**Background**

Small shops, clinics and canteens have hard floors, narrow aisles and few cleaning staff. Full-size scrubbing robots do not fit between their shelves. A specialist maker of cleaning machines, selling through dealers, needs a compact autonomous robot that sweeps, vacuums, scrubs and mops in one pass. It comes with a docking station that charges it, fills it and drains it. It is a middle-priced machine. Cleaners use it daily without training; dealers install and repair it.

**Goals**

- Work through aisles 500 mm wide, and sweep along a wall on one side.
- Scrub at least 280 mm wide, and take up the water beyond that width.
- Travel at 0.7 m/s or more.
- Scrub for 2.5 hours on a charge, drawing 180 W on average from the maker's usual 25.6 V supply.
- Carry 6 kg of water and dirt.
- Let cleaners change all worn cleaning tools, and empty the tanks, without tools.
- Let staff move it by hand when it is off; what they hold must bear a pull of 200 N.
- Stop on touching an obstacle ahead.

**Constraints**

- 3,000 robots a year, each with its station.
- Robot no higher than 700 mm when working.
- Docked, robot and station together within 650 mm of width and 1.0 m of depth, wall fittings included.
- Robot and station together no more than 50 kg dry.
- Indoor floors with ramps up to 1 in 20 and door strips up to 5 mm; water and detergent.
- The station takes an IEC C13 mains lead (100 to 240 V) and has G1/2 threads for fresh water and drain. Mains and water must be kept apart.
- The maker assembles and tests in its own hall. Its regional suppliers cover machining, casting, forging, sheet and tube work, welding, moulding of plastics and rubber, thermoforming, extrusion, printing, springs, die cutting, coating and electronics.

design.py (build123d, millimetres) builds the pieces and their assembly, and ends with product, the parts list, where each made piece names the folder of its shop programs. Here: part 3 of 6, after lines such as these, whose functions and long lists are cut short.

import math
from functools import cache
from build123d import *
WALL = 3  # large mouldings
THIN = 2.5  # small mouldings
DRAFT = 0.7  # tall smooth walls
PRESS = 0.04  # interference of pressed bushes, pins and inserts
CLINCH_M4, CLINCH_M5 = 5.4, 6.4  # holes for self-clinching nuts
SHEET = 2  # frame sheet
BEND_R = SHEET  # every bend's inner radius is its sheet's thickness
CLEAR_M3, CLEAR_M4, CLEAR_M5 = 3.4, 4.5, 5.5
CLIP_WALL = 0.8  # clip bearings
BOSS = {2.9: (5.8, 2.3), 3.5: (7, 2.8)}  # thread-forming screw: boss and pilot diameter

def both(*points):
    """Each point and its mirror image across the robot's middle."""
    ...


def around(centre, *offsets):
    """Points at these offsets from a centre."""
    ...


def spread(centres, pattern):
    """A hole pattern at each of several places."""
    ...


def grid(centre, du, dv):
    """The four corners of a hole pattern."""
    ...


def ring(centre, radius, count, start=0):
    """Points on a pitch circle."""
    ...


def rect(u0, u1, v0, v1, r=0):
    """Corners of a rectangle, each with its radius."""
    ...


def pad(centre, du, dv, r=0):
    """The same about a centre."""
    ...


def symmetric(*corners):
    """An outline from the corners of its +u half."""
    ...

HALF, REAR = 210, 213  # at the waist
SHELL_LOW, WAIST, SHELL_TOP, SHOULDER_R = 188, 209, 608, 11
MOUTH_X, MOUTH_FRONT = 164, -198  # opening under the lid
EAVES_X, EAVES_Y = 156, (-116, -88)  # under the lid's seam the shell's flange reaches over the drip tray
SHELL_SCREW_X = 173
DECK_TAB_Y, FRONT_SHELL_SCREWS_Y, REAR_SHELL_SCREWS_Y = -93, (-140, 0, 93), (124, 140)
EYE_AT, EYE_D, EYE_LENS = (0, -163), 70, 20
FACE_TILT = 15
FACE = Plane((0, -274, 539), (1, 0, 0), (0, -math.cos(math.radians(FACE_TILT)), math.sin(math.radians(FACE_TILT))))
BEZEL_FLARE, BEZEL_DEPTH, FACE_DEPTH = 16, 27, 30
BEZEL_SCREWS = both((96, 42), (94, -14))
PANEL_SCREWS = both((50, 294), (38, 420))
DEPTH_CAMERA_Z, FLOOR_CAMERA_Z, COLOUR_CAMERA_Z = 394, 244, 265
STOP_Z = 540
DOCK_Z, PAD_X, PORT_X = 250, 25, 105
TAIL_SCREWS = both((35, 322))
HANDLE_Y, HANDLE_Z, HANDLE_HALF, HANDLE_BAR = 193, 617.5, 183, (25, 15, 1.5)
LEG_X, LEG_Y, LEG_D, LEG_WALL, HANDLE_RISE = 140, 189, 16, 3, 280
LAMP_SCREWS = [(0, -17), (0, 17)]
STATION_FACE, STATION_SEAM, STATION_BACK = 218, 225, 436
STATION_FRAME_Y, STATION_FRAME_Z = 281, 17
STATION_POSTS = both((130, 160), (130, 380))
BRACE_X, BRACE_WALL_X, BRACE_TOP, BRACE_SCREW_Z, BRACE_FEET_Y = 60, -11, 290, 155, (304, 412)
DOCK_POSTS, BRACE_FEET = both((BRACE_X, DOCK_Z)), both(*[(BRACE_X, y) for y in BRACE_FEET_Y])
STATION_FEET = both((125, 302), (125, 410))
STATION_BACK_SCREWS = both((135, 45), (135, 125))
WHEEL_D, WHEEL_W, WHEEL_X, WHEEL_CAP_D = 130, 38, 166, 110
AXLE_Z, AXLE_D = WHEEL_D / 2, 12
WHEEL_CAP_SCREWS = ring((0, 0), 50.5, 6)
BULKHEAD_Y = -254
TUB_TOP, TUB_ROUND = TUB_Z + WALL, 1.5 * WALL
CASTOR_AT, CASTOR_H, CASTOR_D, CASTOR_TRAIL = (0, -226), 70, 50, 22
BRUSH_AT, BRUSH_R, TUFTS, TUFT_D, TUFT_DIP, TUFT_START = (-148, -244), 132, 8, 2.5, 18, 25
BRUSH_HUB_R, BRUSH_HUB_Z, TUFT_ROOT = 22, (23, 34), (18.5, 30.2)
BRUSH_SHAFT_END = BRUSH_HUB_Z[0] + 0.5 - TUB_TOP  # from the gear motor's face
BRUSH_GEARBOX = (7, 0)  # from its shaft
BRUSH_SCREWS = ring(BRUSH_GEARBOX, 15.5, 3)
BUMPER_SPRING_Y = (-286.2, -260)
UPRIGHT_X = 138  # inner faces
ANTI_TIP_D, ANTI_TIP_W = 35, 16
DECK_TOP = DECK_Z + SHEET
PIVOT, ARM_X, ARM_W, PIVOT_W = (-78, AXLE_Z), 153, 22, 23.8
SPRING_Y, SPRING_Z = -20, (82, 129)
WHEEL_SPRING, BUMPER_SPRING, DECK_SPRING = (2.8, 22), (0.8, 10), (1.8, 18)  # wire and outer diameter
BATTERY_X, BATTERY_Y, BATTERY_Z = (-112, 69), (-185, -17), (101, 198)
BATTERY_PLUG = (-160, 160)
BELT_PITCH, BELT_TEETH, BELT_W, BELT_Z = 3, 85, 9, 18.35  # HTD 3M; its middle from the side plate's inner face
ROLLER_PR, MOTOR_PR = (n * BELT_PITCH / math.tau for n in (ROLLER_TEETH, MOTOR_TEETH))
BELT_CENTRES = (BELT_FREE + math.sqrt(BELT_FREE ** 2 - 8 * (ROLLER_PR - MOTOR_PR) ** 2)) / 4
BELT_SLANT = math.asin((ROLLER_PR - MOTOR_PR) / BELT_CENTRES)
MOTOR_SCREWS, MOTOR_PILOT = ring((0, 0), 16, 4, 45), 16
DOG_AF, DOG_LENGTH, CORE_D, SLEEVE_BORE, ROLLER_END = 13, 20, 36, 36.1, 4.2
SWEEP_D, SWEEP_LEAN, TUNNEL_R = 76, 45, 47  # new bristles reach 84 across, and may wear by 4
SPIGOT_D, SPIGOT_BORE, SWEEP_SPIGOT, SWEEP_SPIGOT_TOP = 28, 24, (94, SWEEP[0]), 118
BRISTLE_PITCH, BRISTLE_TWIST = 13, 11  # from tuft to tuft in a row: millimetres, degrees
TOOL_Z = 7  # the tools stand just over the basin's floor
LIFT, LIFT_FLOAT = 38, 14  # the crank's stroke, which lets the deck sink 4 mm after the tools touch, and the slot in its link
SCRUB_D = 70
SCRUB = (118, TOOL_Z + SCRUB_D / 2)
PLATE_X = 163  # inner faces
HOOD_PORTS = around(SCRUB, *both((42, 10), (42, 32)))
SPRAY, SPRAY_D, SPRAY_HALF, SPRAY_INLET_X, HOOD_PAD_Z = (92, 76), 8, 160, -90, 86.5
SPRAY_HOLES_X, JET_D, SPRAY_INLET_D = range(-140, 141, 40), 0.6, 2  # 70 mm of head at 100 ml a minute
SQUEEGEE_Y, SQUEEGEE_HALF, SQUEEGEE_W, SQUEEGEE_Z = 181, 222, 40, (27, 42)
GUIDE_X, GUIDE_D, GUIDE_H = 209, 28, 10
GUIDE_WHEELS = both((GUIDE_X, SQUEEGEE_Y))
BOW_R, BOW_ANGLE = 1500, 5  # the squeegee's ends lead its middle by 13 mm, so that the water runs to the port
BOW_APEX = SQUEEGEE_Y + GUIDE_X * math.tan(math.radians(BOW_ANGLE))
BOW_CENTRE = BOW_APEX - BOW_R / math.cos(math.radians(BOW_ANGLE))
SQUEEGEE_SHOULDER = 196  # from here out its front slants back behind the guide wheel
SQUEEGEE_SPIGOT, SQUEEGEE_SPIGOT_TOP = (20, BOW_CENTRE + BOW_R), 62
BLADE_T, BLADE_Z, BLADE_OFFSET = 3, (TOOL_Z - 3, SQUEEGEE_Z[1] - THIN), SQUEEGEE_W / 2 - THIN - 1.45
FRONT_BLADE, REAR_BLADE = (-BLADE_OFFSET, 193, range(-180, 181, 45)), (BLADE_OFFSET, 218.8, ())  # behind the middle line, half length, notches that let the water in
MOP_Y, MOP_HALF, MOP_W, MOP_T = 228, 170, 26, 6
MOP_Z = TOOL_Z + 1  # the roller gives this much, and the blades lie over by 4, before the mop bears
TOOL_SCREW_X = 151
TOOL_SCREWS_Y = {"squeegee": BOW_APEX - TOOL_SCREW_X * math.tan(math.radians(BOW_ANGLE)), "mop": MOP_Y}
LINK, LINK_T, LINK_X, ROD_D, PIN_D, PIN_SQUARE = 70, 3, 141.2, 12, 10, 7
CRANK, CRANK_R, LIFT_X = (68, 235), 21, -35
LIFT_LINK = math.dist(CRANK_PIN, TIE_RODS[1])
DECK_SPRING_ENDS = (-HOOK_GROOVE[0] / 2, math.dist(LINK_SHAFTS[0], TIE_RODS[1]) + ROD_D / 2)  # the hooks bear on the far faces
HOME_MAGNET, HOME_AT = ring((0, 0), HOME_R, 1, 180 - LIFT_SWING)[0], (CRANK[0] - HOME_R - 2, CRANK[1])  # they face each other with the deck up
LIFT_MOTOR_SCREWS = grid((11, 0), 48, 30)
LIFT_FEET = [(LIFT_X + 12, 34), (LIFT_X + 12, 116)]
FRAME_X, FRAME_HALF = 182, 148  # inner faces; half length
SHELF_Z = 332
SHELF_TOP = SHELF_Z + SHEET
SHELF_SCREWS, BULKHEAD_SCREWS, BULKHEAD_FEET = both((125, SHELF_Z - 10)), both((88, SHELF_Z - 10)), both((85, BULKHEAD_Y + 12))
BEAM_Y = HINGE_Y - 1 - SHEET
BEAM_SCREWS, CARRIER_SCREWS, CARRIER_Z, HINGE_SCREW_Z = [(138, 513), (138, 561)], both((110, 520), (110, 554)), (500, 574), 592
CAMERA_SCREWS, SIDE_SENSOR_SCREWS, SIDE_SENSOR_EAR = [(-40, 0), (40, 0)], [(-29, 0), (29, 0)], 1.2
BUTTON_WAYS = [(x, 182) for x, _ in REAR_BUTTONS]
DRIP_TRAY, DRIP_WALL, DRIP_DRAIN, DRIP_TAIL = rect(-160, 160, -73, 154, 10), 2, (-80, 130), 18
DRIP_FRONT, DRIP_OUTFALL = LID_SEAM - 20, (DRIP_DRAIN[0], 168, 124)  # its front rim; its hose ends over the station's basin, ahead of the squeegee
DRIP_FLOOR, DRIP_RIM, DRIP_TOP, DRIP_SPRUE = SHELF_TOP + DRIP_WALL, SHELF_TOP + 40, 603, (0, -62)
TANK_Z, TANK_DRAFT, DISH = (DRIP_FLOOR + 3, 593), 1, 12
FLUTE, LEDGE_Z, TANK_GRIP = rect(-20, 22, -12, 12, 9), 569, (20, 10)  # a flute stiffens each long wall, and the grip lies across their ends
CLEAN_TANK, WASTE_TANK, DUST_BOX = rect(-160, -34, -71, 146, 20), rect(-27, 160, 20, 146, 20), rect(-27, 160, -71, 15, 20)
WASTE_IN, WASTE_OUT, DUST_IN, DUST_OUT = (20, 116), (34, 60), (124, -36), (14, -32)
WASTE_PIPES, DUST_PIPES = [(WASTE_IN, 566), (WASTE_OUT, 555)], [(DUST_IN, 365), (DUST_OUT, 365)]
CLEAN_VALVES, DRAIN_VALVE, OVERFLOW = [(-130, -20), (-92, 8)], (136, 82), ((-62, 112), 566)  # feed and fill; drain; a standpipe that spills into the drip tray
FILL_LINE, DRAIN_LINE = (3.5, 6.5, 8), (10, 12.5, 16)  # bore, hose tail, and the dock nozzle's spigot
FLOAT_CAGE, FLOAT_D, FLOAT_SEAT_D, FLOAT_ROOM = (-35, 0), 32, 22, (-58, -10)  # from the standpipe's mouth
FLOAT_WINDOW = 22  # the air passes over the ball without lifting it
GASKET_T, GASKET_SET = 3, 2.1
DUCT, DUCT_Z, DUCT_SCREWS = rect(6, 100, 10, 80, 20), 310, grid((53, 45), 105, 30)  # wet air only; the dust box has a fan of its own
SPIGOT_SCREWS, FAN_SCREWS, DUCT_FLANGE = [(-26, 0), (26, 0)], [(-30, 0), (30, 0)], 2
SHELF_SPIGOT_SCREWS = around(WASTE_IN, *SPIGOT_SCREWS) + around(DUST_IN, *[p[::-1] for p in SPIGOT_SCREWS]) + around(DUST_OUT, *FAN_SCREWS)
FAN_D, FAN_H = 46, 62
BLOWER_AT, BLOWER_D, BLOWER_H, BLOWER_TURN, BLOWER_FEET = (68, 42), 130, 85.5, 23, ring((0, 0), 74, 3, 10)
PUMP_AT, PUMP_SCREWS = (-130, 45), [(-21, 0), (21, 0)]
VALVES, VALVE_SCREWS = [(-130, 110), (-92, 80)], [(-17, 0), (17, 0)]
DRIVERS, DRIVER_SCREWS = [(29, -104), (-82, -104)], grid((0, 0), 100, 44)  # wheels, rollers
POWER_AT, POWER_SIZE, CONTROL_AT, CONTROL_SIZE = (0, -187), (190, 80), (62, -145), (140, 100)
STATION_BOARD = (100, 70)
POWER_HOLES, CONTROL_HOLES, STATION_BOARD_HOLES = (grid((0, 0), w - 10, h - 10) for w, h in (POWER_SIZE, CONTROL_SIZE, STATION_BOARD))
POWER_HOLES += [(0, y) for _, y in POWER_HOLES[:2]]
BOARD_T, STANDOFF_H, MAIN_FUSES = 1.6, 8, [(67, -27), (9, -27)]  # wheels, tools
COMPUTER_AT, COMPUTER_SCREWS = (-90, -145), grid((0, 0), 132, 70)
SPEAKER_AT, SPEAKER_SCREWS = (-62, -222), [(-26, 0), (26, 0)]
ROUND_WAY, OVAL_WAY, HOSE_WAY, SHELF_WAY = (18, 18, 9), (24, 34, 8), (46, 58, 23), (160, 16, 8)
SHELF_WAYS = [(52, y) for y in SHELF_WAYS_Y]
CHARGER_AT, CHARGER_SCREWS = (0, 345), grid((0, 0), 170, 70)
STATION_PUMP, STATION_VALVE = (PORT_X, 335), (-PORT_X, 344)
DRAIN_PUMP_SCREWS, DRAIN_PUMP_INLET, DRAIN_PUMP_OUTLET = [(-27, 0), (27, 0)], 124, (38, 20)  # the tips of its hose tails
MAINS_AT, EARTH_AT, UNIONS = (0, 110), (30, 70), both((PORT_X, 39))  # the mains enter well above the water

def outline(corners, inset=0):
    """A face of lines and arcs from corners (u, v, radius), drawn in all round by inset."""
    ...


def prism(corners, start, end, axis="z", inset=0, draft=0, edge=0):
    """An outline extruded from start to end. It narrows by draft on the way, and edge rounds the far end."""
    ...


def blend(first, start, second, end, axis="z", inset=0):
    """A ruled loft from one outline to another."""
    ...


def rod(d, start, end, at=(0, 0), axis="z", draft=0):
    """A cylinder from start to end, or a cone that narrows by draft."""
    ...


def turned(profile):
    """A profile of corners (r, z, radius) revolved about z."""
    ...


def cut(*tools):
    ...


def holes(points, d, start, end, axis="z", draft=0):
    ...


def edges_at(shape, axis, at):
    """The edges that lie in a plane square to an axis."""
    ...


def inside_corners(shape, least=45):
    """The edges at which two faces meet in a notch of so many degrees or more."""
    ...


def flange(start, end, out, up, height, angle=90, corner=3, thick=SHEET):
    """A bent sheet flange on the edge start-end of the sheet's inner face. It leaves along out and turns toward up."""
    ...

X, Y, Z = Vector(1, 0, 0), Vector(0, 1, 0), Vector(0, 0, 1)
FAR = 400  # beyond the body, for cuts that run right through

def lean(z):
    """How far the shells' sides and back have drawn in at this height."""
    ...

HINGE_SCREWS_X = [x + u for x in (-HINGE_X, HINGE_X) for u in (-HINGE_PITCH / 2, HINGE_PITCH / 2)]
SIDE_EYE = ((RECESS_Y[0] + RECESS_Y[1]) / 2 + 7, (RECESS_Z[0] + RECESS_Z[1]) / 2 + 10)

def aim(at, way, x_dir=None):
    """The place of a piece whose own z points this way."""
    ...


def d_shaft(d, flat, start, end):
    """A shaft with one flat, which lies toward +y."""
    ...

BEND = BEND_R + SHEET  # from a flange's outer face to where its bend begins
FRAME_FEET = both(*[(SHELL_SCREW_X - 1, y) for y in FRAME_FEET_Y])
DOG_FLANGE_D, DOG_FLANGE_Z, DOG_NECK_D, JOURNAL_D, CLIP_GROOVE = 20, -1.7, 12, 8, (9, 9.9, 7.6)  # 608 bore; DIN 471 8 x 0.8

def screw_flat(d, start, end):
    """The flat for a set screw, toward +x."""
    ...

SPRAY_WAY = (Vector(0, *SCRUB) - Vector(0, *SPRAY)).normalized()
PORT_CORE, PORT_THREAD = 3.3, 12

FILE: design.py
def make_roller_hood():
    y, z = SCRUB
    arch = rect(y - 40, y + 40, -50, z + 41, 8)
    ends = (-PLATE_X, PLATE_X, "x")
    with BuildPart() as hood:
        add(prism(arch, *ends))
        cut(prism(arch, *ends, 2), prism(rect(0, FAR, -60, 34), *ends))
        add([rod(8, *ends[:2], p, "x") for p in [(py + math.copysign(0.3, py - y), pz) for py, pz in HOOD_PORTS]])
        add([rod(SPRAY_D + 4, *ends[:2], SPRAY, "x"), prism(rect(SPRAY[0] - 4.5, SPRAY[0] + 4.5, SPRAY[1], HOOD_PAD_Z, 1), *ends)])
        cut(rod(SPRAY_D + 0.2, *ends[:2], SPRAY, "x"), aim((0, *SPRAY), SPRAY_WAY) * prism(pad((0, 0), 2 * FAR, 5), 0, 8))
        holes(HOOD_PORTS, PORT_CORE, *ends)
        for s in (-1, 1):
            holes(HOOD_PORTS, 4, s * PLATE_X, s * (PLATE_X - PORT_THREAD), "x")
        holes([(SPRAY_INLET_X, SPRAY[0])], 5, SPRAY[1], HOOD_PAD_Z)
    return hood.part


def make_spray_tube():
    with BuildPart() as tube:
        add(rod(SPRAY_D, -SPRAY_HALF, SPRAY_HALF, axis="x"))
        cut(rod(SPRAY_D - 2, -SPRAY_HALF, SPRAY_HALF, axis="x"), rod(SPRAY_INLET_D, 0, SPRAY_D, (SPRAY_INLET_X, 0)))
        cut(*[aim((x, 0, 0), SPRAY_WAY) * rod(JET_D, 0, SPRAY_D) for x in SPRAY_HOLES_X])
    return tube.part


def on_bow(along, behind=0):
    """A place on the squeegee's middle line, or on a line behind it; x runs along it."""
    r = BOW_R + behind
    turn = max(-BOW_ANGLE, min(BOW_ANGLE, math.degrees(along / r)))
    return Pos(0, BOW_CENTRE) * Rot(0, 0, -turn) * Pos(along - r * math.radians(turn), r)


def bowed(*end):
    """An outline that follows the bow, from the corners (along, behind, radius) of one end, front first."""
    middle = lambda behind: (0, BOW_APEX + behind / math.cos(math.radians(BOW_ANGLE)), BOW_R + behind)
    return symmetric(middle(end[0][1]), *[(*tuple(on_bow(along, behind).position)[:2], r) for along, behind, r in end], middle(end[-1][1]))


def bowed_strip(behind, half, thick):
    return bowed((half, behind - thick / 2, 0), (half, behind + thick / 2, 0))


SQUEEGEE = bowed((SQUEEGEE_SHOULDER, -SQUEEGEE_W / 2, 4), (SQUEEGEE_HALF, 0, 6), (SQUEEGEE_HALF - 1, SQUEEGEE_W / 2, 4))
INSERT_HOLE = 5  # M4 heat-set insert


def squeegee_form(inset):
    return prism(SQUEEGEE, SQUEEGEE_Z[0], SQUEEGEE_Z[1] - inset, "z", inset, 0.6)


def squeegee_bore():
    return rod(SPIGOT_BORE, SQUEEGEE_SPIGOT_TOP, SQUEEGEE_Z[1] - 4, SQUEEGEE_SPIGOT, draft=-1)


def make_squeegee_carrier():
    low, top = SQUEEGEE_Z
    studs = both((TOOL_SCREW_X, TOOL_SCREWS_Y["squeegee"]))
    with BuildPart() as carrier:
        add([squeegee_form(0), rod(SPIGOT_D, SQUEEGEE_SPIGOT_TOP, top - 1, SQUEEGEE_SPIGOT, draft=-1)])
        cut(squeegee_form(THIN), squeegee_bore())
        add([prism(bowed_strip(s * (BLADE_OFFSET - 1.95), half, 1.8), top - 2, low, draft=0.6) for s, half in ((-1, SQUEEGEE_SHOULDER + 5.5), (1, SQUEEGEE_HALF - 2))])  # the blades' grooves
        add([on_bow(s * (FRONT_BLADE[1] + 1.5), 0.2 - BLADE_OFFSET) * prism(pad((0, 0), 3.4, BLADE_T + 1), top - 2, low, draft=0.6) for s in (-1, 1)])  # the front groove's ends
        add([rod(10, top - 1, top - 10, p, draft=1) for p in studs] + [rod(8, top - 1, top + GUIDE_H + 0.4, p, draft=0.55) for p in GUIDE_WHEELS])
        holes(studs, INSERT_HOLE, top, top - 8, draft=0.55)
        holes(GUIDE_WHEELS, BOSS[3.5][1], top + GUIDE_H + 0.4, top, draft=0.55)
    return carrier.part


def blade_notch(start, end, axis="z"):
    return prism(pad((0, BLADE_Z[0]), 5, 16, 1), start, end, axis)


def blade(behind, half, notches):
    """A strip that is cut flat, as it lies in its bowed groove."""
    with BuildPart() as strip:
        add(prism(bowed_strip(behind, half, BLADE_T), *BLADE_Z))
        for along in notches:
            cut(on_bow(along, behind) * blade_notch(-BLADE_T, BLADE_T, "y"))
    return strip.part


def make_rear_blade():
    return blade(*REAR_BLADE)


def make_front_blade():
    return blade(*FRONT_BLADE)


def make_end_blade():
    """Closes the suction channel's end, but for a gap over the floor."""
    free, low, top = BLADE_OFFSET - BLADE_T / 2, SQUEEGEE_Z[0] - 0.5, BLADE_Z[1]
    with BuildPart() as blade:
        add(prism(symmetric((free - 0.5, TOOL_Z + 4, 2), (free - 0.5, low), (free - 1.6, low), (free - 1.6, top)), 0, BLADE_T))
    return blade.part


def make_guide_wheel():
    r = GUIDE_D / 2
    with BuildPart() as wheel:
        add(turned([(4.25, 0), (6.3, 0), (6.6, GUIDE_H - THIN), (r - 2.8, GUIDE_H - THIN), (r - THIN, 0), (r, 0), (r - 0.2, GUIDE_H, 1.5), (4.15, GUIDE_H)]))
    return wheel.part


MOP = pad((0, MOP_Y), 2 * MOP_HALF, MOP_W, 5)
MOP_RIM = 30


def mop_form(inset):
    return prism(MOP, MOP_RIM, MOP_Z + MOP_T + inset, "z", inset, 1, THIN / 2)


def make_mop_carrier():
    floor, studs = MOP_Z + MOP_T + THIN, both((TOOL_SCREW_X, MOP_Y))
    with BuildPart() as carrier:
        add(mop_form(0))
        cut(mop_form(THIN))
        add([rod(9.6, SQUEEGEE_Z[1], floor - 1, p, draft=-0.6) for p in studs])
        holes(studs, INSERT_HOLE, SQUEEGEE_Z[1], floor, draft=0.55)
    return carrier.part


def make_mop_pad():
    with BuildPart() as mop:
        add(prism(MOP, 0, MOP_T))
    return mop.part


def parallel_link(square):
    with BuildPart() as link:
        add(prism(rect(-10, LINK + 10, -10, 10, 10), 0, LINK_T))
        cut(prism(pad((0, 0), square, square), 0, LINK_T), rod(12, 0, LINK_T, (LINK, 0)))
    return link.part


def make_parallel_link():
    return parallel_link(PIN_SQUARE)


def make_lift_link():
    with BuildPart() as link:
        add(prism(rect(-11, LIFT_LINK + 11, -11, 11, 11), 0, LINK_T))
        holes([(LIFT_LINK, 0)], ROD_D + 2 * CLIP_WALL, 0, LINK_T)
        with BuildSketch(), Locations((LIFT_FLOAT / 2, 0)):
            SlotCenterToCenter(LIFT_FLOAT, 6.2)  # hangs on the crank pin, so that the deck floats up over bumps
        extrude(amount=LINK_T, mode=Mode.SUBTRACT)
    return link.part


CRANK_HUB, CRANK_DISC = (20, 7), (54, 13)  # diameter and the height at which each ends


def make_crank():
    (hub, step), (disc, top) = CRANK_HUB, CRANK_DISC
    with BuildPart() as crank:
        add(turned([(4, 0), (hub / 2 - 0.5, 0), (hub / 2, 0.5), (hub / 2, step), (disc / 2, step), (disc / 2, top), (4, top)]))
        cut(rod(5, step, top, (CRANK_R, 0)), rod(8.1, step, top, HOME_MAGNET), rod(4, 0, hub, (0, step / 2), "y"))
    return crank.part


def make_lift_bracket():
    low, (y0, y1) = DECK_TOP + BEND, (LIFT_FEET[0][1] - 8, LIFT_FEET[1][1] + 8)
    through = (LIFT_X, LIFT_X + SHEET, "x")
    with BuildPart() as bracket:
        add(prism([(y0, low), (y1, low), (y1 - 10, CRANK[1] + 24, 5), (y0 + 10, CRANK[1] + 24, 5)], *through))
        for _, y in LIFT_FEET:
            flange((LIFT_X + SHEET, y - 8, low), (LIFT_X + SHEET, y + 8, low), -Z, X, 20)
        holes([CRANK], 14, *through)
        holes(around(CRANK, *LIFT_MOTOR_SCREWS), CLEAR_M4, *through)
        holes(LIFT_FEET, CLEAR_M4, DECK_TOP, low)
    return bracket.part


# ================================================================ upper frame and handle
def make_side_frame():
    """Alike front and back, so that one piece serves both sides."""
    x, low, top = FRAME_X, DECK_TOP + BEND, SHELL_TOP - WALL - BEND
    through = (x, x + SHEET, "x")
    with BuildPart() as frame:
        add(prism(rect(-FRAME_HALF, FRAME_HALF, low, top), *through))
        for z, out in ((low, -Z), (top, Z)):
            flange((x, -FRAME_HALF, z), (x, FRAME_HALF, z), out, -X, 20)
        ears, tab = around(SIDE_EYE, *SIDE_SENSOR_SCREWS), SIDE_EYE[1] - 8  # three tabs hang in the lower window for the side sensor
        cut(prism(symmetric((105, 228, 12), (105, 356, 12), (65, 356, 4), (65, tab, 4), (51, tab, 4), (51, 356, 4), (7, 356, 4), (7, tab, 4)), *through))
        cut(prism(rect(-120, 120, 380, 492, 16), *through), prism(rect(-110, 110, 516, 582, 16), *through))
        holes({*both(*ears)}, CLINCH_M4, *through)
        holes(SHELF_SCREWS, CLEAR_M4, *through)
        holes(both(*BEAM_SCREWS), CLEAR_M5, *through)
        holes([p for p in FRAME_FEET if p[0] > 0], CLEAR_M4, DECK_TOP, low)
        holes({(SHELL_SCREW_X, s * y) for y in (*FRONT_SHELL_SCREWS_Y, *REAR_SHELL_SCREWS_Y) for s in (-1, 1)}, CLINCH_M4, top, SHELL_TOP)
    return frame.part


SHELF_TAIL = REAR - lean(SHELF_TOP - BEND) - WALL


def make_tank_shelf():
    x, front, through = FRAME_X - BEND, BULKHEAD_Y + SHEET + BEND, (SHELF_Z, SHELF_TOP)
    tongue, tail = (TAIL_SCREWS[1][0] + 13, TAIL_SCREWS[1][0] - 13), SHELF_TAIL - BEND  # they hold the rear shell against the docking forces
    with BuildPart() as shelf:
        add(prism(symmetric((104, front), (108, -238, 4), (150, -238, 10), (x, -200, 10), (x, -98), (164, -92, 3), (164, 92, 3), (x, 98), (x, FRAME_HALF),
                            (tongue[0], FRAME_HALF, 3), (tongue[0], tail), (tongue[1], tail), (tongue[1], FRAME_HALF, 3)), *through))
        flange((-104, front, SHELF_Z), (104, front, SHELF_Z), -Y, -Z, 20)
        holes(BULKHEAD_SCREWS, CLINCH_M4, BULKHEAD_Y, front, "y")
        for s in (-1, 1):
            for y0, y1 in ((-FRAME_HALF, -102), (102, FRAME_HALF)):
                flange((s * x, y0, SHELF_Z), (s * x, y1, SHELF_Z), X * s, -Z, 20)
            holes(SHELF_SCREWS, CLINCH_M4, s * x, s * FAR, "x")
            flange(*[(s * u, tail, SHELF_Z) for u in tongue], Y, -Z, 20)
        holes(TAIL_SCREWS, CLINCH_M4, tail, FAR, "y")
        holes([WASTE_IN, WASTE_OUT, DUST_IN, DUST_OUT], SPIGOT_D + 2.6, *through)
        holes([*CLEAN_VALVES, DRIP_SPRUE], 12.4, *through)  # the last clears the drip tray's sprue stub
        holes([DRAIN_VALVE, DRIP_DRAIN], 20.4, *through)
        cut(*[prism(pad(at, *SHELF_WAY), *through) for at in SHELF_WAYS])
        holes(around(CONTROL_AT, *CONTROL_HOLES), 4.2, *through)
        holes(DUCT_SCREWS + SHELF_SPIGOT_SCREWS + around(COMPUTER_AT, *COMPUTER_SCREWS) + around(SPEAKER_AT, *SPEAKER_SCREWS), CLINCH_M4, *through)
        cut(*[prism(pad(at, 100, 66, 10), *through) for at in (COMPUTER_AT, CONTROL_AT)])  # air
    return shelf.part


def make_bulkhead():
    """Upright behind the sensor panel, and bent back behind the face."""
    y, low, half = BULKHEAD_Y + SHEET, DECK_TOP + BEND, 111
    tilt = math.radians(FACE_TILT)
    seat = FACE.from_local_coords((0, 0, -FACE_DEPTH))
    rise = (seat.Y - BULKHEAD_Y) / math.sin(tilt)
    knee = seat.Z - rise * math.cos(tilt) - BEND * math.tan(tilt / 2)
    through = (BULKHEAD_Y, y, "y")
    with BuildPart() as bulkhead:
        add(prism(rect(-half, half, low, knee), *through))
        flange((-half + 4, y, low), (half - 4, y, low), -Z, Y, 20)
        flange((-half, y, knee), (half, y, knee), Z, Y, rise + 56, FACE_TILT, 6)
        for s in (-1, 1):
            flange((s * half, y, low + 4), (s * half, y, knee - 6), X * s, Y, 16)
        holes(BULKHEAD_FEET, CLEAR_M4, DECK_TOP, low)
        holes(BULKHEAD_SCREWS, CLEAR_M4, *through)
        holes(PANEL_SCREWS, 3.9, *through)
        holes(spread([(0, DEPTH_CAMERA_Z), (0, FLOOR_CAMERA_Z)], CAMERA_SCREWS), CLINCH_M4, *through)
        cut(prism(pad((0, DEPTH_CAMERA_Z), 62, 24, 2), *through), prism(pad((0, FLOOR_CAMERA_Z + 9), 62, 42, 2), *through))
        cut(*[FACE * rod(3.9, -FACE_DEPTH + 1, -FACE_DEPTH - 3, p) for p in BEZEL_SCREWS], FACE * prism(pad((0, 14), 150, 50, 8), -FACE_DEPTH + 1, -FACE_DEPTH - 3))
    return bulkhead.part

def make_rear_beam():
    x, through = FRAME_X - BEND, (BEAM_Y, BEAM_Y + SHEET, "y")
    with BuildPart() as beam:
        add(prism(symmetric((x, CARRIER_Z[0]), (x, 586), (MOUTH_X - 3, 586), (MOUTH_X - 3, 599, 2)), *through))
        for s in (-1, 1):
            flange((s * x, BEAM_Y, CARRIER_Z[0]), (s * x, BEAM_Y, 586), X * s, -Y, 30)
            holes(BEAM_SCREWS, CLINCH_M5, s * x, s * FAR, "x")
        holes(CARRIER_SCREWS + [(x, HINGE_SCREW_Z) for x in HINGE_SCREWS_X], CLINCH_M4, *through)
        cut(prism(pad((0, STOP_Z - 3), 170, 44, 8), *through))
    return beam.part


def make_handle_carrier():
    """A channel right across, whose cheeks lead the handle's moment into the side frames."""
    y, half = BEAM_Y + 2 * SHEET, FRAME_X + SHEET - BEND_R
    low, top = CARRIER_Z[0] + BEND, CARRIER_Z[1] - BEND
    with BuildPart() as carrier:
        add(prism(rect(-half, half, low, top), y - SHEET, y, "y"))
        for z, out in ((low, -Z), (top, Z)):
            flange((BEND - half, y, z), (half - BEND, y, z), out, Y, LEG_Y + 14 - y + SHEET)
        for s in (-1, 1):
            flange((s * half, y - SHEET, low), (s * half, y - SHEET, top), X * s, -Y, 32)
            holes(BEAM_SCREWS, CLEAR_M5, s * half, s * FAR, "x")
        holes(both((LEG_X, LEG_Y)), LEG_D + 2 * CLIP_WALL, *CARRIER_Z)
        holes(BUTTON_WAYS, ROUND_WAY[0], CARRIER_Z[0], low)
        holes(CARRIER_SCREWS, CLEAR_M4, y - SHEET, y, "y")
        cut(prism(pad((0, STOP_Z - 3), 170, 44, 8), y - SHEET, y, "y"))
    return carrier.part


def make_handle_bar():
    wide, high, wall = HANDLE_BAR
    with BuildPart() as bar:
        with BuildSketch(Plane.YZ):
            RectangleRounded(wide, high, 4)
            RectangleRounded(wide - 2 * wall, high - 2 * wall, 4 - wall, mode=Mode.SUBTRACT)
        extrude(amount=HANDLE_HALF, both=True)
    return bar.part


LEG_LENGTH = HANDLE_Z - HANDLE_BAR[1] / 2 - DECK_TOP
LEG_PIN_D = 4
LEG_PIN_Z = CARRIER_Z[0] - 0.6 - LEG_PIN_D / 2 - HANDLE_RISE - DECK_TOP
DETENT_D = 5
DETENT_Z = CARRIER_Z[1] + 0.7 + DETENT_D / 2 - HANDLE_RISE - DECK_TOP  # it springs out over the upper bush when the handle is up


def make_handle_leg():
    with BuildPart() as leg:
        add(rod(LEG_D, 0, LEG_LENGTH))
        cut(rod(LEG_D - 2 * LEG_WALL, 0, LEG_LENGTH), rod(LEG_PIN_D, -LEG_D, LEG_D, (0, LEG_PIN_Z), "x"), rod(DETENT_D + 0.2, 0, LEG_D, (0, DETENT_Z), "x"))
    return leg.part


# ================================================================ tanks and air
def drip_form(inset):
    (x, _, r), (_, rear, _), flare = DRIP_TRAY[0], DRIP_TRAY[2], (DRIP_TOP - SHELF_TOP) * math.tan(math.radians(DRAFT))
    with BuildPart() as form:
        add(blend(DRIP_TRAY, SHELF_TOP + inset, rect(x - flare, flare - x, DRIP_FRONT, rear + flare, r), DRIP_TOP, "z", inset))
        fillet(edges_at(form, "z", SHELF_TOP + inset), 1.5 * DRIP_WALL - inset)
    return form.part


def drip_rim(drop=0):
    """All that lies over the drip tray's low sides and back."""
    return prism([(EAVES_Y[1] + 6, DRIP_TOP + 1), (-30, DRIP_RIM, 20), (FAR, DRIP_RIM), (FAR, DRIP_TOP + 1)], -FAR, FAR, "x", -drop)


def nut_domes(inset):
    return [rod(13.4 - 2 * inset, SHELF_TOP, DRIP_FLOOR + 2.4 - inset, p, draft=5) for p in DUCT_SCREWS + SHELF_SPIGOT_SCREWS]


def drip_bore():
    return rod(DRAIN_LINE[0] - 0.5, DRIP_FLOOR, SHELF_TOP - DRIP_TAIL, DRIP_DRAIN, draft=0.6)


def make_drip_tray():
    """The vessels stand in it. Its front wall leans out under the lid's seam and shuts the electrics off; what is spilt leaves by a hose."""
    floor = (SHELF_TOP, DRIP_FLOOR)
    with BuildPart() as tray:
        add(drip_form(0))
        cut(drip_form(DRIP_WALL), drip_rim())
        add([*nut_domes(0), rod(DRAIN_LINE[1] + 0.1, SHELF_TOP, SHELF_TOP - DRIP_TAIL, DRIP_DRAIN, draft=0.55)])
        add(rod(5, SHELF_TOP, SHELF_TOP - DRIP_TAIL, DRIP_SPRUE, draft=1))  # the sprue's stub, clipped level with the tail
        cut(*nut_domes(DRIP_WALL), drip_bore())
        holes([WASTE_IN, WASTE_OUT, DUST_IN, DUST_OUT], SPIGOT_D + 2.6, *floor)
        holes(CLEAN_VALVES, 12.4, *floor)
        holes([DRAIN_VALVE], 20.4, *floor)
    return tray.part


def flute_places(corners):
    """The middle of each long wall, x pointing in."""
    (x0, y0, _), (x1, y1, _) = corners[0], corners[2]
    if x1 - x0 > y1 - y0:
        return [aim(((x0 + x1) / 2, y, 0), Z, way) for y, way in ((y0, Y), (y1, -Y))]
    return [aim((x, (y0 + y1) / 2, 0), Z, way) for x, way in ((x0, X), (x1, -X))]


def tank_form(corners, inset):
    with BuildPart() as form:
        add(prism(corners, TANK_Z[1], TANK_Z[0] + inset, "z", inset, TANK_DRAFT, 6 - inset))
        cut(*[place * prism(FLUTE, TANK_Z[0] - 1, LEDGE_Z - WALL + inset, "z", -inset, TANK_DRAFT) for place in flute_places(corners)])
    return form.part


def pipe_bore(at, top):
    return rod(SPIGOT_D - 2.6, SHELF_Z, top, at, draft=0.6)


def tank(corners, pipes=(), valves=(), valve_d=12):
    """An open vessel on four feet. Its standpipes and valves plug into the shelf."""
    floor = TANK_Z[0]
    (x0, y0, _), (x1, y1, _), r = corners[0], corners[2], SPIGOT_D / 2
    stub = [(0, SHELF_Z + 0.3), (r, SHELF_Z + 0.3), (r + 0.9, SHELF_Z + 1.5), (r + 1, floor + 1), (0, floor + 1)]
    with BuildPart() as vessel:
        add(tank_form(corners, 0))
        cut(tank_form(corners, WALL))
        add([prism(pad(p, 2, 10), floor + 1, DRIP_FLOOR, draft=2) for p in grid(((x0 + x1) / 2, (y0 + y1) / 2), x1 - x0 - 25, y1 - y0 - 50)])
        for at, top in pipes:
            add([rod(SPIGOT_D + 2, floor + 1, top, at, draft=0.6), Pos(*at) * turned(stub)])
            cut(pipe_bore(at, top))
        for at in valves:
            add(rod(valve_d + 5, floor + 1, floor + 8, at, draft=1))
            cut(rod(valve_d, floor, floor + 8, at))
    return vessel.part


def make_clean_tank():
    at, top = OVERFLOW
    with BuildPart() as vessel:
        add([tank(CLEAN_TANK, valves=CLEAN_VALVES), rod(SPIGOT_D + 2, TANK_Z[0] + 1, top, at, draft=0.6)])
        cut(pipe_bore(at, top))
    return vessel.part


def make_waste_tank():
    return tank(WASTE_TANK, WASTE_PIPES, [DRAIN_VALVE], 20)


def make_dust_box():
    return tank(DUST_BOX, DUST_PIPES)


def grip_form(corners, inset):
    """From the middle of one long wall across to the other, on z = 0."""
    (wide, high), (near, far) = TANK_GRIP, flute_places(corners)
    return prism(rect(4.5, (far.position - near.position).length - 4.5, -wide / 2, wide / 2, 5), high, inset, "z", inset, 2, 4 - inset)


def grip(corners):
    with BuildPart() as bar:
        add(grip_form(corners, 0))
        cut(grip_form(corners, WALL))
    return bar.part


def make_tank_grip():
    return grip(WASTE_TANK)


def make_dust_grip():
    return grip(DUST_BOX)


def dish_form(corners, inset):
    return prism(corners, THIN, inset - DISH, "z", WALL + 0.3 + inset, 2, 4 - inset)


def tank_lid(corners):
    """A dish that plugs the vessel's mouth, with a fin to lift it by; z = 0 is under its rim."""
    middle = outline(corners).center()
    with BuildPart() as lid:
        add([prism(corners, 0, THIN, inset=-1.5), dish_form(corners, 0)])
        cut(dish_form(corners, THIN))
        add(prism(pad((middle.X, middle.Y), 70, 2.2), 1 - DISH, THIN - 1, draft=1))
    return lid.part


def make_clean_lid():
    with BuildPart() as lid:
        add(tank_lid(CLEAN_TANK))
        holes(CLEAN_VALVES[:1], 2, -DISH, 0)  # breather
    return lid.part


def make_waste_lid():
    with BuildPart() as lid:
        add(tank_lid(WASTE_TANK))
        add(prism(pad((19, 86), 68, 2.4), 1 - DISH, -DISH - 40, draft=0.6))  # baffle between the standpipes
    return lid.part


def make_dust_lid():
    return tank_lid(DUST_BOX)


def lid_gasket(corners):
    with BuildPart() as gasket:
        add(prism(corners, 0, GASKET_T, inset=-1.5))
        cut(prism(corners, 0, GASKET_T, inset=WALL + 0.7))  # stretched over the dish
    return gasket.part


def make_waste_gasket():
    return lid_gasket(WASTE_TANK)


def make_dust_gasket():
    return lid_gasket(DUST_BOX)


def washer(bore, d, high):
    with BuildPart() as disc:
        with BuildSketch():
            Circle(d / 2)
            Circle(bore / 2, mode=Mode.SUBTRACT)
        extrude(amount=high)
    return disc.part


def coil(wire, outer, ends):
    return washer(outer - 2 * wire, outer, ends[1] - ends[0])


def make_wheel_spring():
    return coil(*WHEEL_SPRING, SPRING_Z)


def make_bumper_spring():
    return coil(*BUMPER_SPRING, BUMPER_SPRING_Y)


def make_deck_spring():
    return coil(*DECK_SPRING, DECK_SPRING_ENDS)


def make_port_gasket():
    """It seals round a vessel's stub, and needs no force from above."""
    return washer(SPIGOT_D + 0.2, SPIGOT_D + 10, 2)


def make_camera_disc():
    return washer(EYE_LENS + 0.5, EYE_D, 1)


def make_blower_gasket():
    return washer(40, 64, 5)


def duct_form(inset):
    return prism(DUCT, SHELF_Z, DUCT_Z + inset, "z", inset, 2, 5 - inset)


def make_air_duct():
    with BuildPart() as duct:
        add([duct_form(0), prism(DUCT, SHELF_Z - DUCT_FLANGE, SHELF_Z, inset=-11)])
        fillet(inside_corners(duct), THIN / 2)
        cut(duct_form(THIN), rod(40, DUCT_Z, DUCT_Z + THIN, BLOWER_AT))
        holes(DUCT_SCREWS, CLEAR_M4, SHELF_Z - DUCT_FLANGE, SHELF_Z)
    return duct.part


SPIGOT_LENGTH = 20


def spigot_bore():
    return rod(SPIGOT_BORE, SPIGOT_LENGTH, -1, draft=-1)


def make_hose_spigot():
    with BuildPart() as spigot:
        add([prism(pad((0, 0), 64, 35, 16), 0, DUCT_FLANGE), rod(SPIGOT_D, SPIGOT_LENGTH, 1, draft=-1)])
        cut(spigot_bore())
        holes(SPIGOT_SCREWS, CLEAR_M4, 0, DUCT_FLANGE)
    return spigot.part


# ================================================================ boards and docking parts
def board(size, mounting, d=3.2):
    with BuildPart() as laminate:
        add(prism(pad((0, 0), *size), 0, BOARD_T))
        holes(mounting, d, 0, BOARD_T)
    return laminate.part


LAMP_BOARD, LAMP_PLUG = (22, 44), (-6, 0)


def make_power_board():
    with BuildPart() as laminate:
        add(board(POWER_SIZE, POWER_HOLES))
        holes(spread(MAIN_FUSES, [(1.2, 0)]), 2.4, 0, BOARD_T)  # the fuse holders' pegs
    return laminate.part


def make_controller_board():
    return board(CONTROL_SIZE, CONTROL_HOLES)


def make_lamp_board():
    return board(LAMP_BOARD, LAMP_SCREWS)


def make_station_board():
    return board(STATION_BOARD, STATION_BOARD_HOLES)


PAD_PROFILE = [(9, 2), (9, 0), (2.3, 0), (2.3, -2), (3, -2), (3, -13.3), (2.3, -14)]  # M6 stud
NOZZLE_TIP, NOZZLE_TAIL, NOZZLE_BODY = 16.5, -26, [(11, 1.5), (11, 0), (6.9, 0), (6.9, -3.8), (8, -3.8), (8, -13.5), (7, -14.5)]  # M16 x 1.5
O_RING, O_GROOVE, O_GROOVE_Z = 1.5, 1.1, (13, 11)  # cord and groove; the port's socket squeezes it by a fifth


def make_charging_pad():
    with BuildPart() as stud:
        add(turned([(0, PAD_PROFILE[0][1]), *PAD_PROFILE, (0, PAD_PROFILE[-1][1])]))
    return stud.part


def nozzle_profile(tail, spigot):
    r, (upper, lower), (_, collar), (_, shoulder) = spigot / 2, O_GROOVE_Z, NOZZLE_BODY[0], NOZZLE_BODY[-1]
    return [(r - 1.4, NOZZLE_TIP), (r, NOZZLE_TIP - 3), (r, upper), (r - O_GROOVE, upper), (r - O_GROOVE, lower), (r, lower), (r, collar), *NOZZLE_BODY,
            (tail / 2, shoulder), (tail / 2, NOZZLE_TAIL + 1), (tail / 2 - 0.45, NOZZLE_TAIL)]


def nozzle(bore, tail, spigot):
    with BuildPart() as body:
        add(turned([(bore / 2, NOZZLE_TIP), *nozzle_profile(tail, spigot), (bore / 2, NOZZLE_TAIL)]))
    return body.part


def make_dock_nozzle():
    return nozzle(*FILL_LINE)


def make_drain_nozzle():
    return nozzle(*DRAIN_LINE)


STATION_WALL = STATION_BACK - WALL  # the frame's outer face at the back


def make_station_frame():
    front, rear, top = STATION_FRAME_Y + BEND, STATION_WALL - BEND, STATION_FRAME_Z + SHEET
    face, back = (STATION_FRAME_Y, front, "y"), (rear, STATION_WALL, "y")
    with BuildPart() as frame:
        add(prism(rect(-148, 148, front, rear), STATION_FRAME_Z, top))
        flange((-148, front, top), (148, front, top), -Y, Z, 390, corner=8)
        flange((-148, rear, top), (148, rear, top), Y, Z, 122, corner=8)
        holes(STATION_FEET, 3.9, STATION_FRAME_Z, top)
        holes(around(STATION_PUMP, *DRAIN_PUMP_SCREWS) + around(STATION_VALVE, *VALVE_SCREWS) + BRACE_FEET, CLINCH_M4, STATION_FRAME_Z, top)
        holes(STATION_POSTS + DOCK_POSTS + around(CHARGER_AT, *CHARGER_SCREWS), CLEAR_M4, *face)
        holes(both((BRACE_X, BRACE_SCREW_Z)), CLINCH_M4, *face)
        holes(around(CHARGER_AT, *STATION_BOARD_HOLES), 4.2, *face)
        cut(*[prism(rect(x0, x1, 40, 280, 12), *face) for x0, x1 in ((-120, -78), (-44, 44), (78, 120))], prism(rect(-42, 42, 300, 414, 12), STATION_FRAME_Z, top))
        cut(prism(pad(MAINS_AT, 27.4, 19.8), *back))  # IEC C14
        holes(STATION_BACK_SCREWS, CLINCH_M4, *back)
        holes([EARTH_AT], 4, *back)
        holes(UNIONS, 21.4, *back)  # G1/2
    return frame.part


def make_station_brace():
    """Props the frame behind the contacts, and walls the mains off from the water on either side. Its screws lie on x = 0."""
    x, front, low, rear = BRACE_WALL_X + SHEET, STATION_FRAME_Y + SHEET + BEND, STATION_FRAME_Z + SHEET + BEND, STATION_WALL - SHEET - 0.5
    with BuildPart() as brace:
        add(prism([(front, low), (rear, low), (rear, 150, 8), (front + 58, BRACE_TOP, 8), (front, BRACE_TOP)], x - SHEET, x, "x"))
        flange((x, front, low + 8), (x, front, BRACE_TOP), -Y, X, 20)
        flange((x, front + 6, low), (x, rear - 6, low), -Z, X, 20)
        holes([(0, BRACE_SCREW_Z), (0, DOCK_Z)], CLEAR_M4, STATION_FRAME_Y, front, "y")
        holes([(0, y) for y in BRACE_FEET_Y], CLEAR_M4, STATION_FRAME_Z, low)
    return brace.part


# ================================================================ bought parts
def screw(d, length, head, high, point=0.12, tip=0.76):
    """A button or pan head screw with its socket."""
    with BuildPart() as part:
        add(turned([(0, -length), (d / 2 * tip, -length), (d / 2, d * point - length), (d / 2, 0), (head / 2, 0), (head / 2, high * 0.3), (head * 0.3, high), (0, high)]))
        with BuildSketch(Plane.XY.offset(high)):
            RegularPolygon(d * 0.35, 6)
        extrude(amount=-high * 0.6, mode=Mode.SUBTRACT)
    return part.part


def set_screw(d, length):
    with BuildPart() as part:
        add(rod(d, -length, 0))
        with BuildSketch():
            RegularPolygon(d * 0.29, 6)
        extrude(amount=-length * 0.4, mode=Mode.SUBTRACT)
    return part.part


def nut(d, flats, high):
    with BuildPart() as part:
        with BuildSketch():
            RegularPolygon(flats / 2, 6, major_radius=False)
            Circle(d / 2, mode=Mode.SUBTRACT)
        extrude(amount=high)
    return part.part


def stack(*steps, bores=()):
    """A round part from steps and bores, each (diameter, from, to)."""
    with BuildPart() as part:
        add([rod(*step) for step in steps])
        if bores:
            cut(*[rod(*bore) for bore in bores])
    return part.part


def make_circlip():
    with BuildPart() as clip:
        add([rod(10, 0, 0.8, (0, 0.3)), prism(rect(-3.3, 3.3, -6.8, -3, 1), 0, 0.8)])
        cut(rod(CLIP_GROOVE[2], 0, 1), prism(rect(-0.9, 0.9, -8, 0), 0, 1))
        holes(both((2.1, -5.4)), 1.2, 0, 1)
    return clip.part


def make_wheel_stator():
    """The hub motor's hollow axle with the wound stator; z = 0 is the wheel's inner face."""
    with BuildPart() as stator:
        add([rod(AXLE_D, ARM_X - ARM_W / 2 - WHEEL_X, 33), rod(16, 12, 25), rod(62, 16, 21), Pos(0, 0, 8) * washer(60, 88, 22)])
        with Locations((0, 0, 19)), PolarLocations(40, 18):
            Box(12, 2, 22, mode=Mode.SUBTRACT)
        cut(rod(6, -30, 16), rod(5, 0, 9, (0, 14), "y"), prism(rect(-6, 6, -7, -AXLE_D / 2 + 0.5), -30, -3))
    return stator.part


def make_wheel_shell():
    r = WHEEL_CAP_D / 2
    with BuildPart() as shell:
        add(turned([(47.5, 4), (r, 4), (r, WHEEL_W), (0, WHEEL_W), (0, 35), (11, 35), (11, 33), (14, 33), (14, 25), (18, 25), (19, 34), (47.5, 34)]))
        holes(WHEEL_CAP_SCREWS, 3, WHEEL_W - 7, WHEEL_W)
    return shell.part


def make_wheel_cover():
    return turned([(9.5, 0), (WHEEL_CAP_D / 2, 0), (WHEEL_CAP_D / 2, 4), (18, 4), (17, 12), (14, 12), (14, 4), (9.5, 4)])


def make_tyre():
    return turned([(WHEEL_CAP_D / 2, 0), (WHEEL_D / 2, 0, 5), (WHEEL_D / 2, WHEEL_W, 5), (WHEEL_CAP_D / 2, WHEEL_W)])


CASTOR_AXLE = (-CASTOR_TRAIL, CASTOR_D / 2 - CASTOR_H)


def make_castor_fork():
    y, z = CASTOR_AXLE
    with BuildPart() as fork:
        add([rod(36, -6.2, -4.2), rod(6, -15, 15, CASTOR_AXLE, "x")])
        add([prism([(12, -5), (-12, -5), (y - 10, z - 7, 6), (y + 6, z - 7, 6)], s * 11, s * 13, "x") for s in (-1, 1)])
        cut(rod(12.2, -7, 0))
    return fork.part


def make_castor_wheel():
    r = CASTOR_D / 2
    return turned([(3.1, -10.8), (7, -10.8), (7, -4.5), (18, -4.5), (18, -9), (r, -9, 3.6), (r, 9, 3.6), (18, 9), (18, 4.5), (7, 4.5), (7, 10.8), (3.1, 10.8)])


def make_omni_roller():
    """Two staggered rows of four barrels, drawn as one with their hub."""
    r, row = ANTI_TIP_D / 2, ANTI_TIP_W / 2 - 0.2
    with BuildPart() as roller:
        add(washer(8.2, 22, 2 * row))
        for k in (0, 1):
            low, top = k * row + 0.3, (k + 1) * row - 0.3
            gaps = [Rot(0, 0, 22.5 + 45 * k + turn) * prism(rect(0, r + 1, -2, 2), low, top) for turn in range(0, 360, 90)]
            add(turned([(10, low), (r, low, 3), (r, top, 3), (10, top)]) - gaps)
    return roller.part


def make_brush_motor():
    """37 mm spur gear motor, shaft down."""
    with BuildPart() as motor:
        add([rod(37, 0, 22, BRUSH_GEARBOX), rod(34.5, 22, 52.8, BRUSH_GEARBOX), rod(12, -6, 0)])
        add([prism(pad(p, 3, 0.5), 52, 58.8) for p in around(BRUSH_GEARBOX, (0, -11), (0, 11))])
        cut(rod(6.06, -6, 6))
        holes(BRUSH_SCREWS, 3, 0, 4)
    return motor.part


def flatted(d, flat, start, shoulder, end):
    with BuildPart() as shaft:
        add([rod(d, start, shoulder), d_shaft(d, flat, shoulder, end)])
    return shaft.part


def make_brush_shaft():
    """6 mm D shaft with an M3 thread in its end."""
    with BuildPart() as shaft:
        add(flatted(6, 2.5, 5.9, BRUSH_HUB_Z[1] - TUB_TOP, BRUSH_SHAFT_END))
        cut(rod(3, BRUSH_SHAFT_END, BRUSH_SHAFT_END + 7))
    return shaft.part


def make_tuft():
    """Straight when free, its tip would reach 8 mm under the floor; it is drawn as the floor bends it."""
    dip, r = math.radians(TUFT_DIP), TUFT_D / 2 + PRESS
    stem = (TUFT_ROOT[1] - r) / math.sin(dip)
    foot = BRUSH_R - TUFT_ROOT[0] - stem * math.cos(dip)
    with BuildPart() as tuft:
        with BuildLine(Plane.XZ):
            FilletPolyline((0, 0), (0, stem), (-foot * math.sin(dip), stem + foot * math.cos(dip)), radius=60)
        with BuildSketch():
            Circle(r)
        sweep()
    return tuft.part


def make_lift_motor():
    """58 x 40 worm gear motor."""
    with BuildPart() as motor:
        add([prism(rect(-18, 40, -20, 20, 3), -33, 0), rod(13, 0, 1), rod(31.5, 40, 92, (0, -16.5), "x"), rod(26, 92, 100, (0, -16.5), "x")])
        cut(rod(8.1, -33, 1))
        holes(LIFT_MOTOR_SCREWS, 4, -7, 0)
    return motor.part


def roller_motor(d, length):
    """A brushless motor's case and stator, hollow for the rotor."""
    with BuildPart() as motor:
        add(turned([(0, -length), (d / 2, -length, 2), (d / 2, 0, 1), (MOTOR_PILOT / 2, 0), (MOTOR_PILOT / 2, 2), (0, 2)]))
        cut(rod(5.06, 4 - length, 2), rod(d / 2 + 1, 12 - length, -10))
        holes(MOTOR_SCREWS, 4, -7, 0)
    return motor.part


def roller_rotor(d, length):
    with BuildPart() as rotor:
        add(stack((5, 5 - length, 24), (d / 2, 12.2 - length, -10.2)))
        screw_flat(5, 4, 24)
    return rotor.part


PULLEY_FACE, PULLEY_FLANGE, PULLEY_HUB = 10.3, 1.2, 7


def pulley_hub_z(side):
    """Where the set screw lies, on the plate's side of the belt (-1) or beyond it (1)."""
    return BELT_Z + side * (PULLEY_FACE / 2 + PULLEY_FLANGE + PULLEY_HUB / 2)


def pulley(teeth, bore, hub, thread, side, flanges=(-1, 1)):
    r, z = teeth * BELT_PITCH / math.tau - 0.38, pulley_hub_z(side)
    with BuildPart() as wheel:
        with BuildSketch(Plane.XY.offset(BELT_Z)):
            Circle(r)
            with PolarLocations(r, teeth):
                Rectangle(2.56, 2, mode=Mode.SUBTRACT)
        extrude(amount=PULLEY_FACE / 2, both=True)
        add([rod(2 * r + 4, BELT_Z + s * PULLEY_FACE / 2, BELT_Z + s * (PULLEY_FACE / 2 + PULLEY_FLANGE)) for s in flanges])
        add(rod(hub, z - PULLEY_HUB / 2, z + PULLEY_HUB / 2))
        cut(rod(bore, 0, 40), rod(thread, 0, hub, (0, z), "x"))
    return wheel.part


BELT_RUN = BELT_CENTRES * math.cos(BELT_SLANT)


def belt_point(s, out):
    """The point s along the pitch line from behind the roller's pulley, and out from that line."""
    half = BELT_TEETH * BELT_PITCH / 2
    if s < 0 or s > half:
        u, v = belt_point(-s if s < 0 else 2 * half - s, out)
        return u, -v
    wrap = ROLLER_PR * (math.pi / 2 + BELT_SLANT)
    if s > wrap + BELT_RUN:
        return ring((BELT_CENTRES, 0), MOTOR_PR + out, 1, math.degrees((half - s) / MOTOR_PR))[0]
    leaves = ring((0, 0), ROLLER_PR + out, 1, 180 - math.degrees(min(s, wrap) / ROLLER_PR))[0]
    return ring(leaves, max(s - wrap, 0), 1, -math.degrees(BELT_SLANT))[0]


def make_belt():
    tooth = [(-1, -0.36), (-0.5, -1.5), (0.5, -1.5), (1, -0.36)]
    wrap, length = ROLLER_PR * (math.pi / 2 + BELT_SLANT), BELT_TEETH * BELT_PITCH
    a, b, c, d, e, f = (belt_point(s, 0.8) for s in (-wrap, 0, wrap, wrap + BELT_RUN, length / 2, -wrap - BELT_RUN))
    with BuildPart() as belt:
        with BuildSketch(Plane.XY.offset(BELT_Z)):
            with BuildLine():
                ThreePointArc(a, b, c)
                Line(c, d)
                ThreePointArc(d, e, f)
                Line(f, a)
            make_face()
            Polygon([belt_point(k * BELT_PITCH + s, out) for k in range(BELT_TEETH) for s, out in tooth], align=None, mode=Mode.SUBTRACT)
        extrude(amount=BELT_W / 2, both=True)
    return belt.part


def make_scrub_sleeve():
    half = PLATE_X - ROLLER_END
    return turned([(SLEEVE_BORE / 2, -half), (SCRUB_D / 2, -half, 3), (SCRUB_D / 2, half, 3), (SLEEVE_BORE / 2, half)])


def make_sweep_sleeve():
    """Eight chevron rows of tufts, which screw the debris along the tunnel to the suction port."""
    half, apex = UPRIGHT_X - ROLLER_END, SWEEP_SPIGOT[0]
    steps = [k for k in range(-20, 20) if abs(apex + k * BRISTLE_PITCH) + BRISTLE_PITCH / 2 < half]
    with BuildPart() as sleeve:
        add(rod(CORE_D + 4, -half, half))
        with Locations([Pos(0, 0, apex + k * BRISTLE_PITCH) * Rot(0, 0, abs(k) * BRISTLE_TWIST) for k in steps]), PolarLocations((SWEEP_D + CORE_D) / 4 - 0.1, 8):
            Box((SWEEP_D - CORE_D) / 2, 3, BRISTLE_PITCH - 0.5)
        cut(rod(SLEEVE_BORE, -half, half))
    return sleeve.part


def make_battery():
    with BuildPart() as pack:
        add(prism(rect(*BATTERY_X, *BATTERY_Y), *BATTERY_Z))
        fillet(pack.edges(), 3)
        add(prism(pad(BATTERY_PLUG, 22, 12, 2), BATTERY_X[1], BATTERY_X[1] + 12, "x"))
    return pack.part


def footed(foot, screws, *bodies):
    """A unit on a 4 mm foot with holes for M4."""
    with BuildPart() as unit:
        add([prism(pad((0, 0), *foot, 4), 0, 4), *bodies])
        holes(screws, CLEAR_M4, 0, 4)
    return unit.part


def finned(length, width, high):
    """A case with cooling fins."""
    with BuildPart() as case:
        add(prism(pad((0, 0), length, width, 3), 1, high))
        cut(*[prism(pad((x, 0), 5, width), high - 8, high) for x in range(10 - length // 2, length // 2 - 5, 10)])
    return case.part


def make_driver():
    return footed((110, 64), DRIVER_SCREWS, finned(90, 58, 30), prism(pad((0, 0), 80, 74, 1), 6, 17))


def make_computer():
    return footed((142, 92), COMPUTER_SCREWS, finned(120, 82, 42), prism(pad((0, 0), 110, 98, 1), 8, 24))


def make_pump():
    return footed((52, 30), PUMP_SCREWS, prism(pad((0, 0), 32, 32, 4), 1, 38), rod(30, 38, 82), rod(6.5, -30, 30, (0, 16), "y"))


def make_drain_pump():
    tail, (reach, z) = DRAIN_LINE[1], DRAIN_PUMP_OUTLET
    return footed((64, 44), DRAIN_PUMP_SCREWS, prism(pad((0, 0), 44, 46, 6), 1, DRAIN_PUMP_INLET - 14), rod(tail, 1, DRAIN_PUMP_INLET), rod(tail, 0, reach, (0, z), "y"))


def make_dust_fan():
    """Its inlet is at z = 0; the filtered air leaves round the motor's end."""
    with BuildPart() as fan:
        add([prism(pad((0, 0), 72, FAN_D + 2, 20), 0, DUCT_FLANGE), rod(FAN_D, 0, FAN_H)])
        cut(rod(SPIGOT_D, 0, 15), Pos(0, 0, FAN_H - 20) * washer(28, FAN_D - 4, 20))
        holes(FAN_SCREWS, CLEAR_M4, 0, DUCT_FLANGE)
    return fan.part


def make_float_valve():
    """A cap on the standpipe that draws its air up through a seat beside it. Rising water lifts the ball against that seat, with the suction."""
    (x, _), (floor, seat), r = FLOAT_CAGE, FLOAT_ROOM, FLOAT_D / 2 + 3
    hood = rect(x - r, r, -r, r, r)
    with BuildPart() as valve:
        add([rod(34, -10, 0), prism(hood, 0, 20), rod(2 * r, floor - 2, 0, FLOAT_CAGE)])
        cut(rod(26.4, -10, 0), rod(30, -8, -2), rod(21, 0, 2), prism(hood, 2, 18, inset=2), rod(FLOAT_SEAT_D, seat, 2, FLOAT_CAGE), rod(FLOAT_D + 0.6, floor, seat, FLOAT_CAGE))
        cut(*[Pos(*FLOAT_CAGE) * Rot(0, 0, turn) * prism(pad((0, 0), 2 * r + 2, FLOAT_WINDOW), floor, seat) for turn in (-45, 45)])
    return valve.part


def make_leg_detent():
    """A V spring in the leg's bore with a domed button, about the leg's axis."""
    with BuildPart() as detent:
        add(prism([(4.5, 3), (4.1, 3), (4.1, -3), (0, -28), (-4.1, 0), (-4.5, 0), (0, -31), (4.5, -3)], -2, 2, "y"))
        add(Rot(0, 90, 0) * turned([(0, 4.2), (DETENT_D / 2, 4.2), (DETENT_D / 2, LEG_D / 2 + 1.3, 2.2), (0, LEG_D / 2 + 1.3)]))
    return detent.part


def make_valve():
    return footed((44, 20), VALVE_SCREWS, prism(pad((0, 0), 22, 22, 3), 1, 24), prism(pad((0, 0), 24, 20, 2), 24, 50), rod(6.5, -22, 22, (0, 16), "y"))


def make_speaker():
    return footed((62, 20), SPEAKER_SCREWS, turned([(0, 1), (20, 1), (20, 20), (18, 20), (6, 15), (0, 17)]))
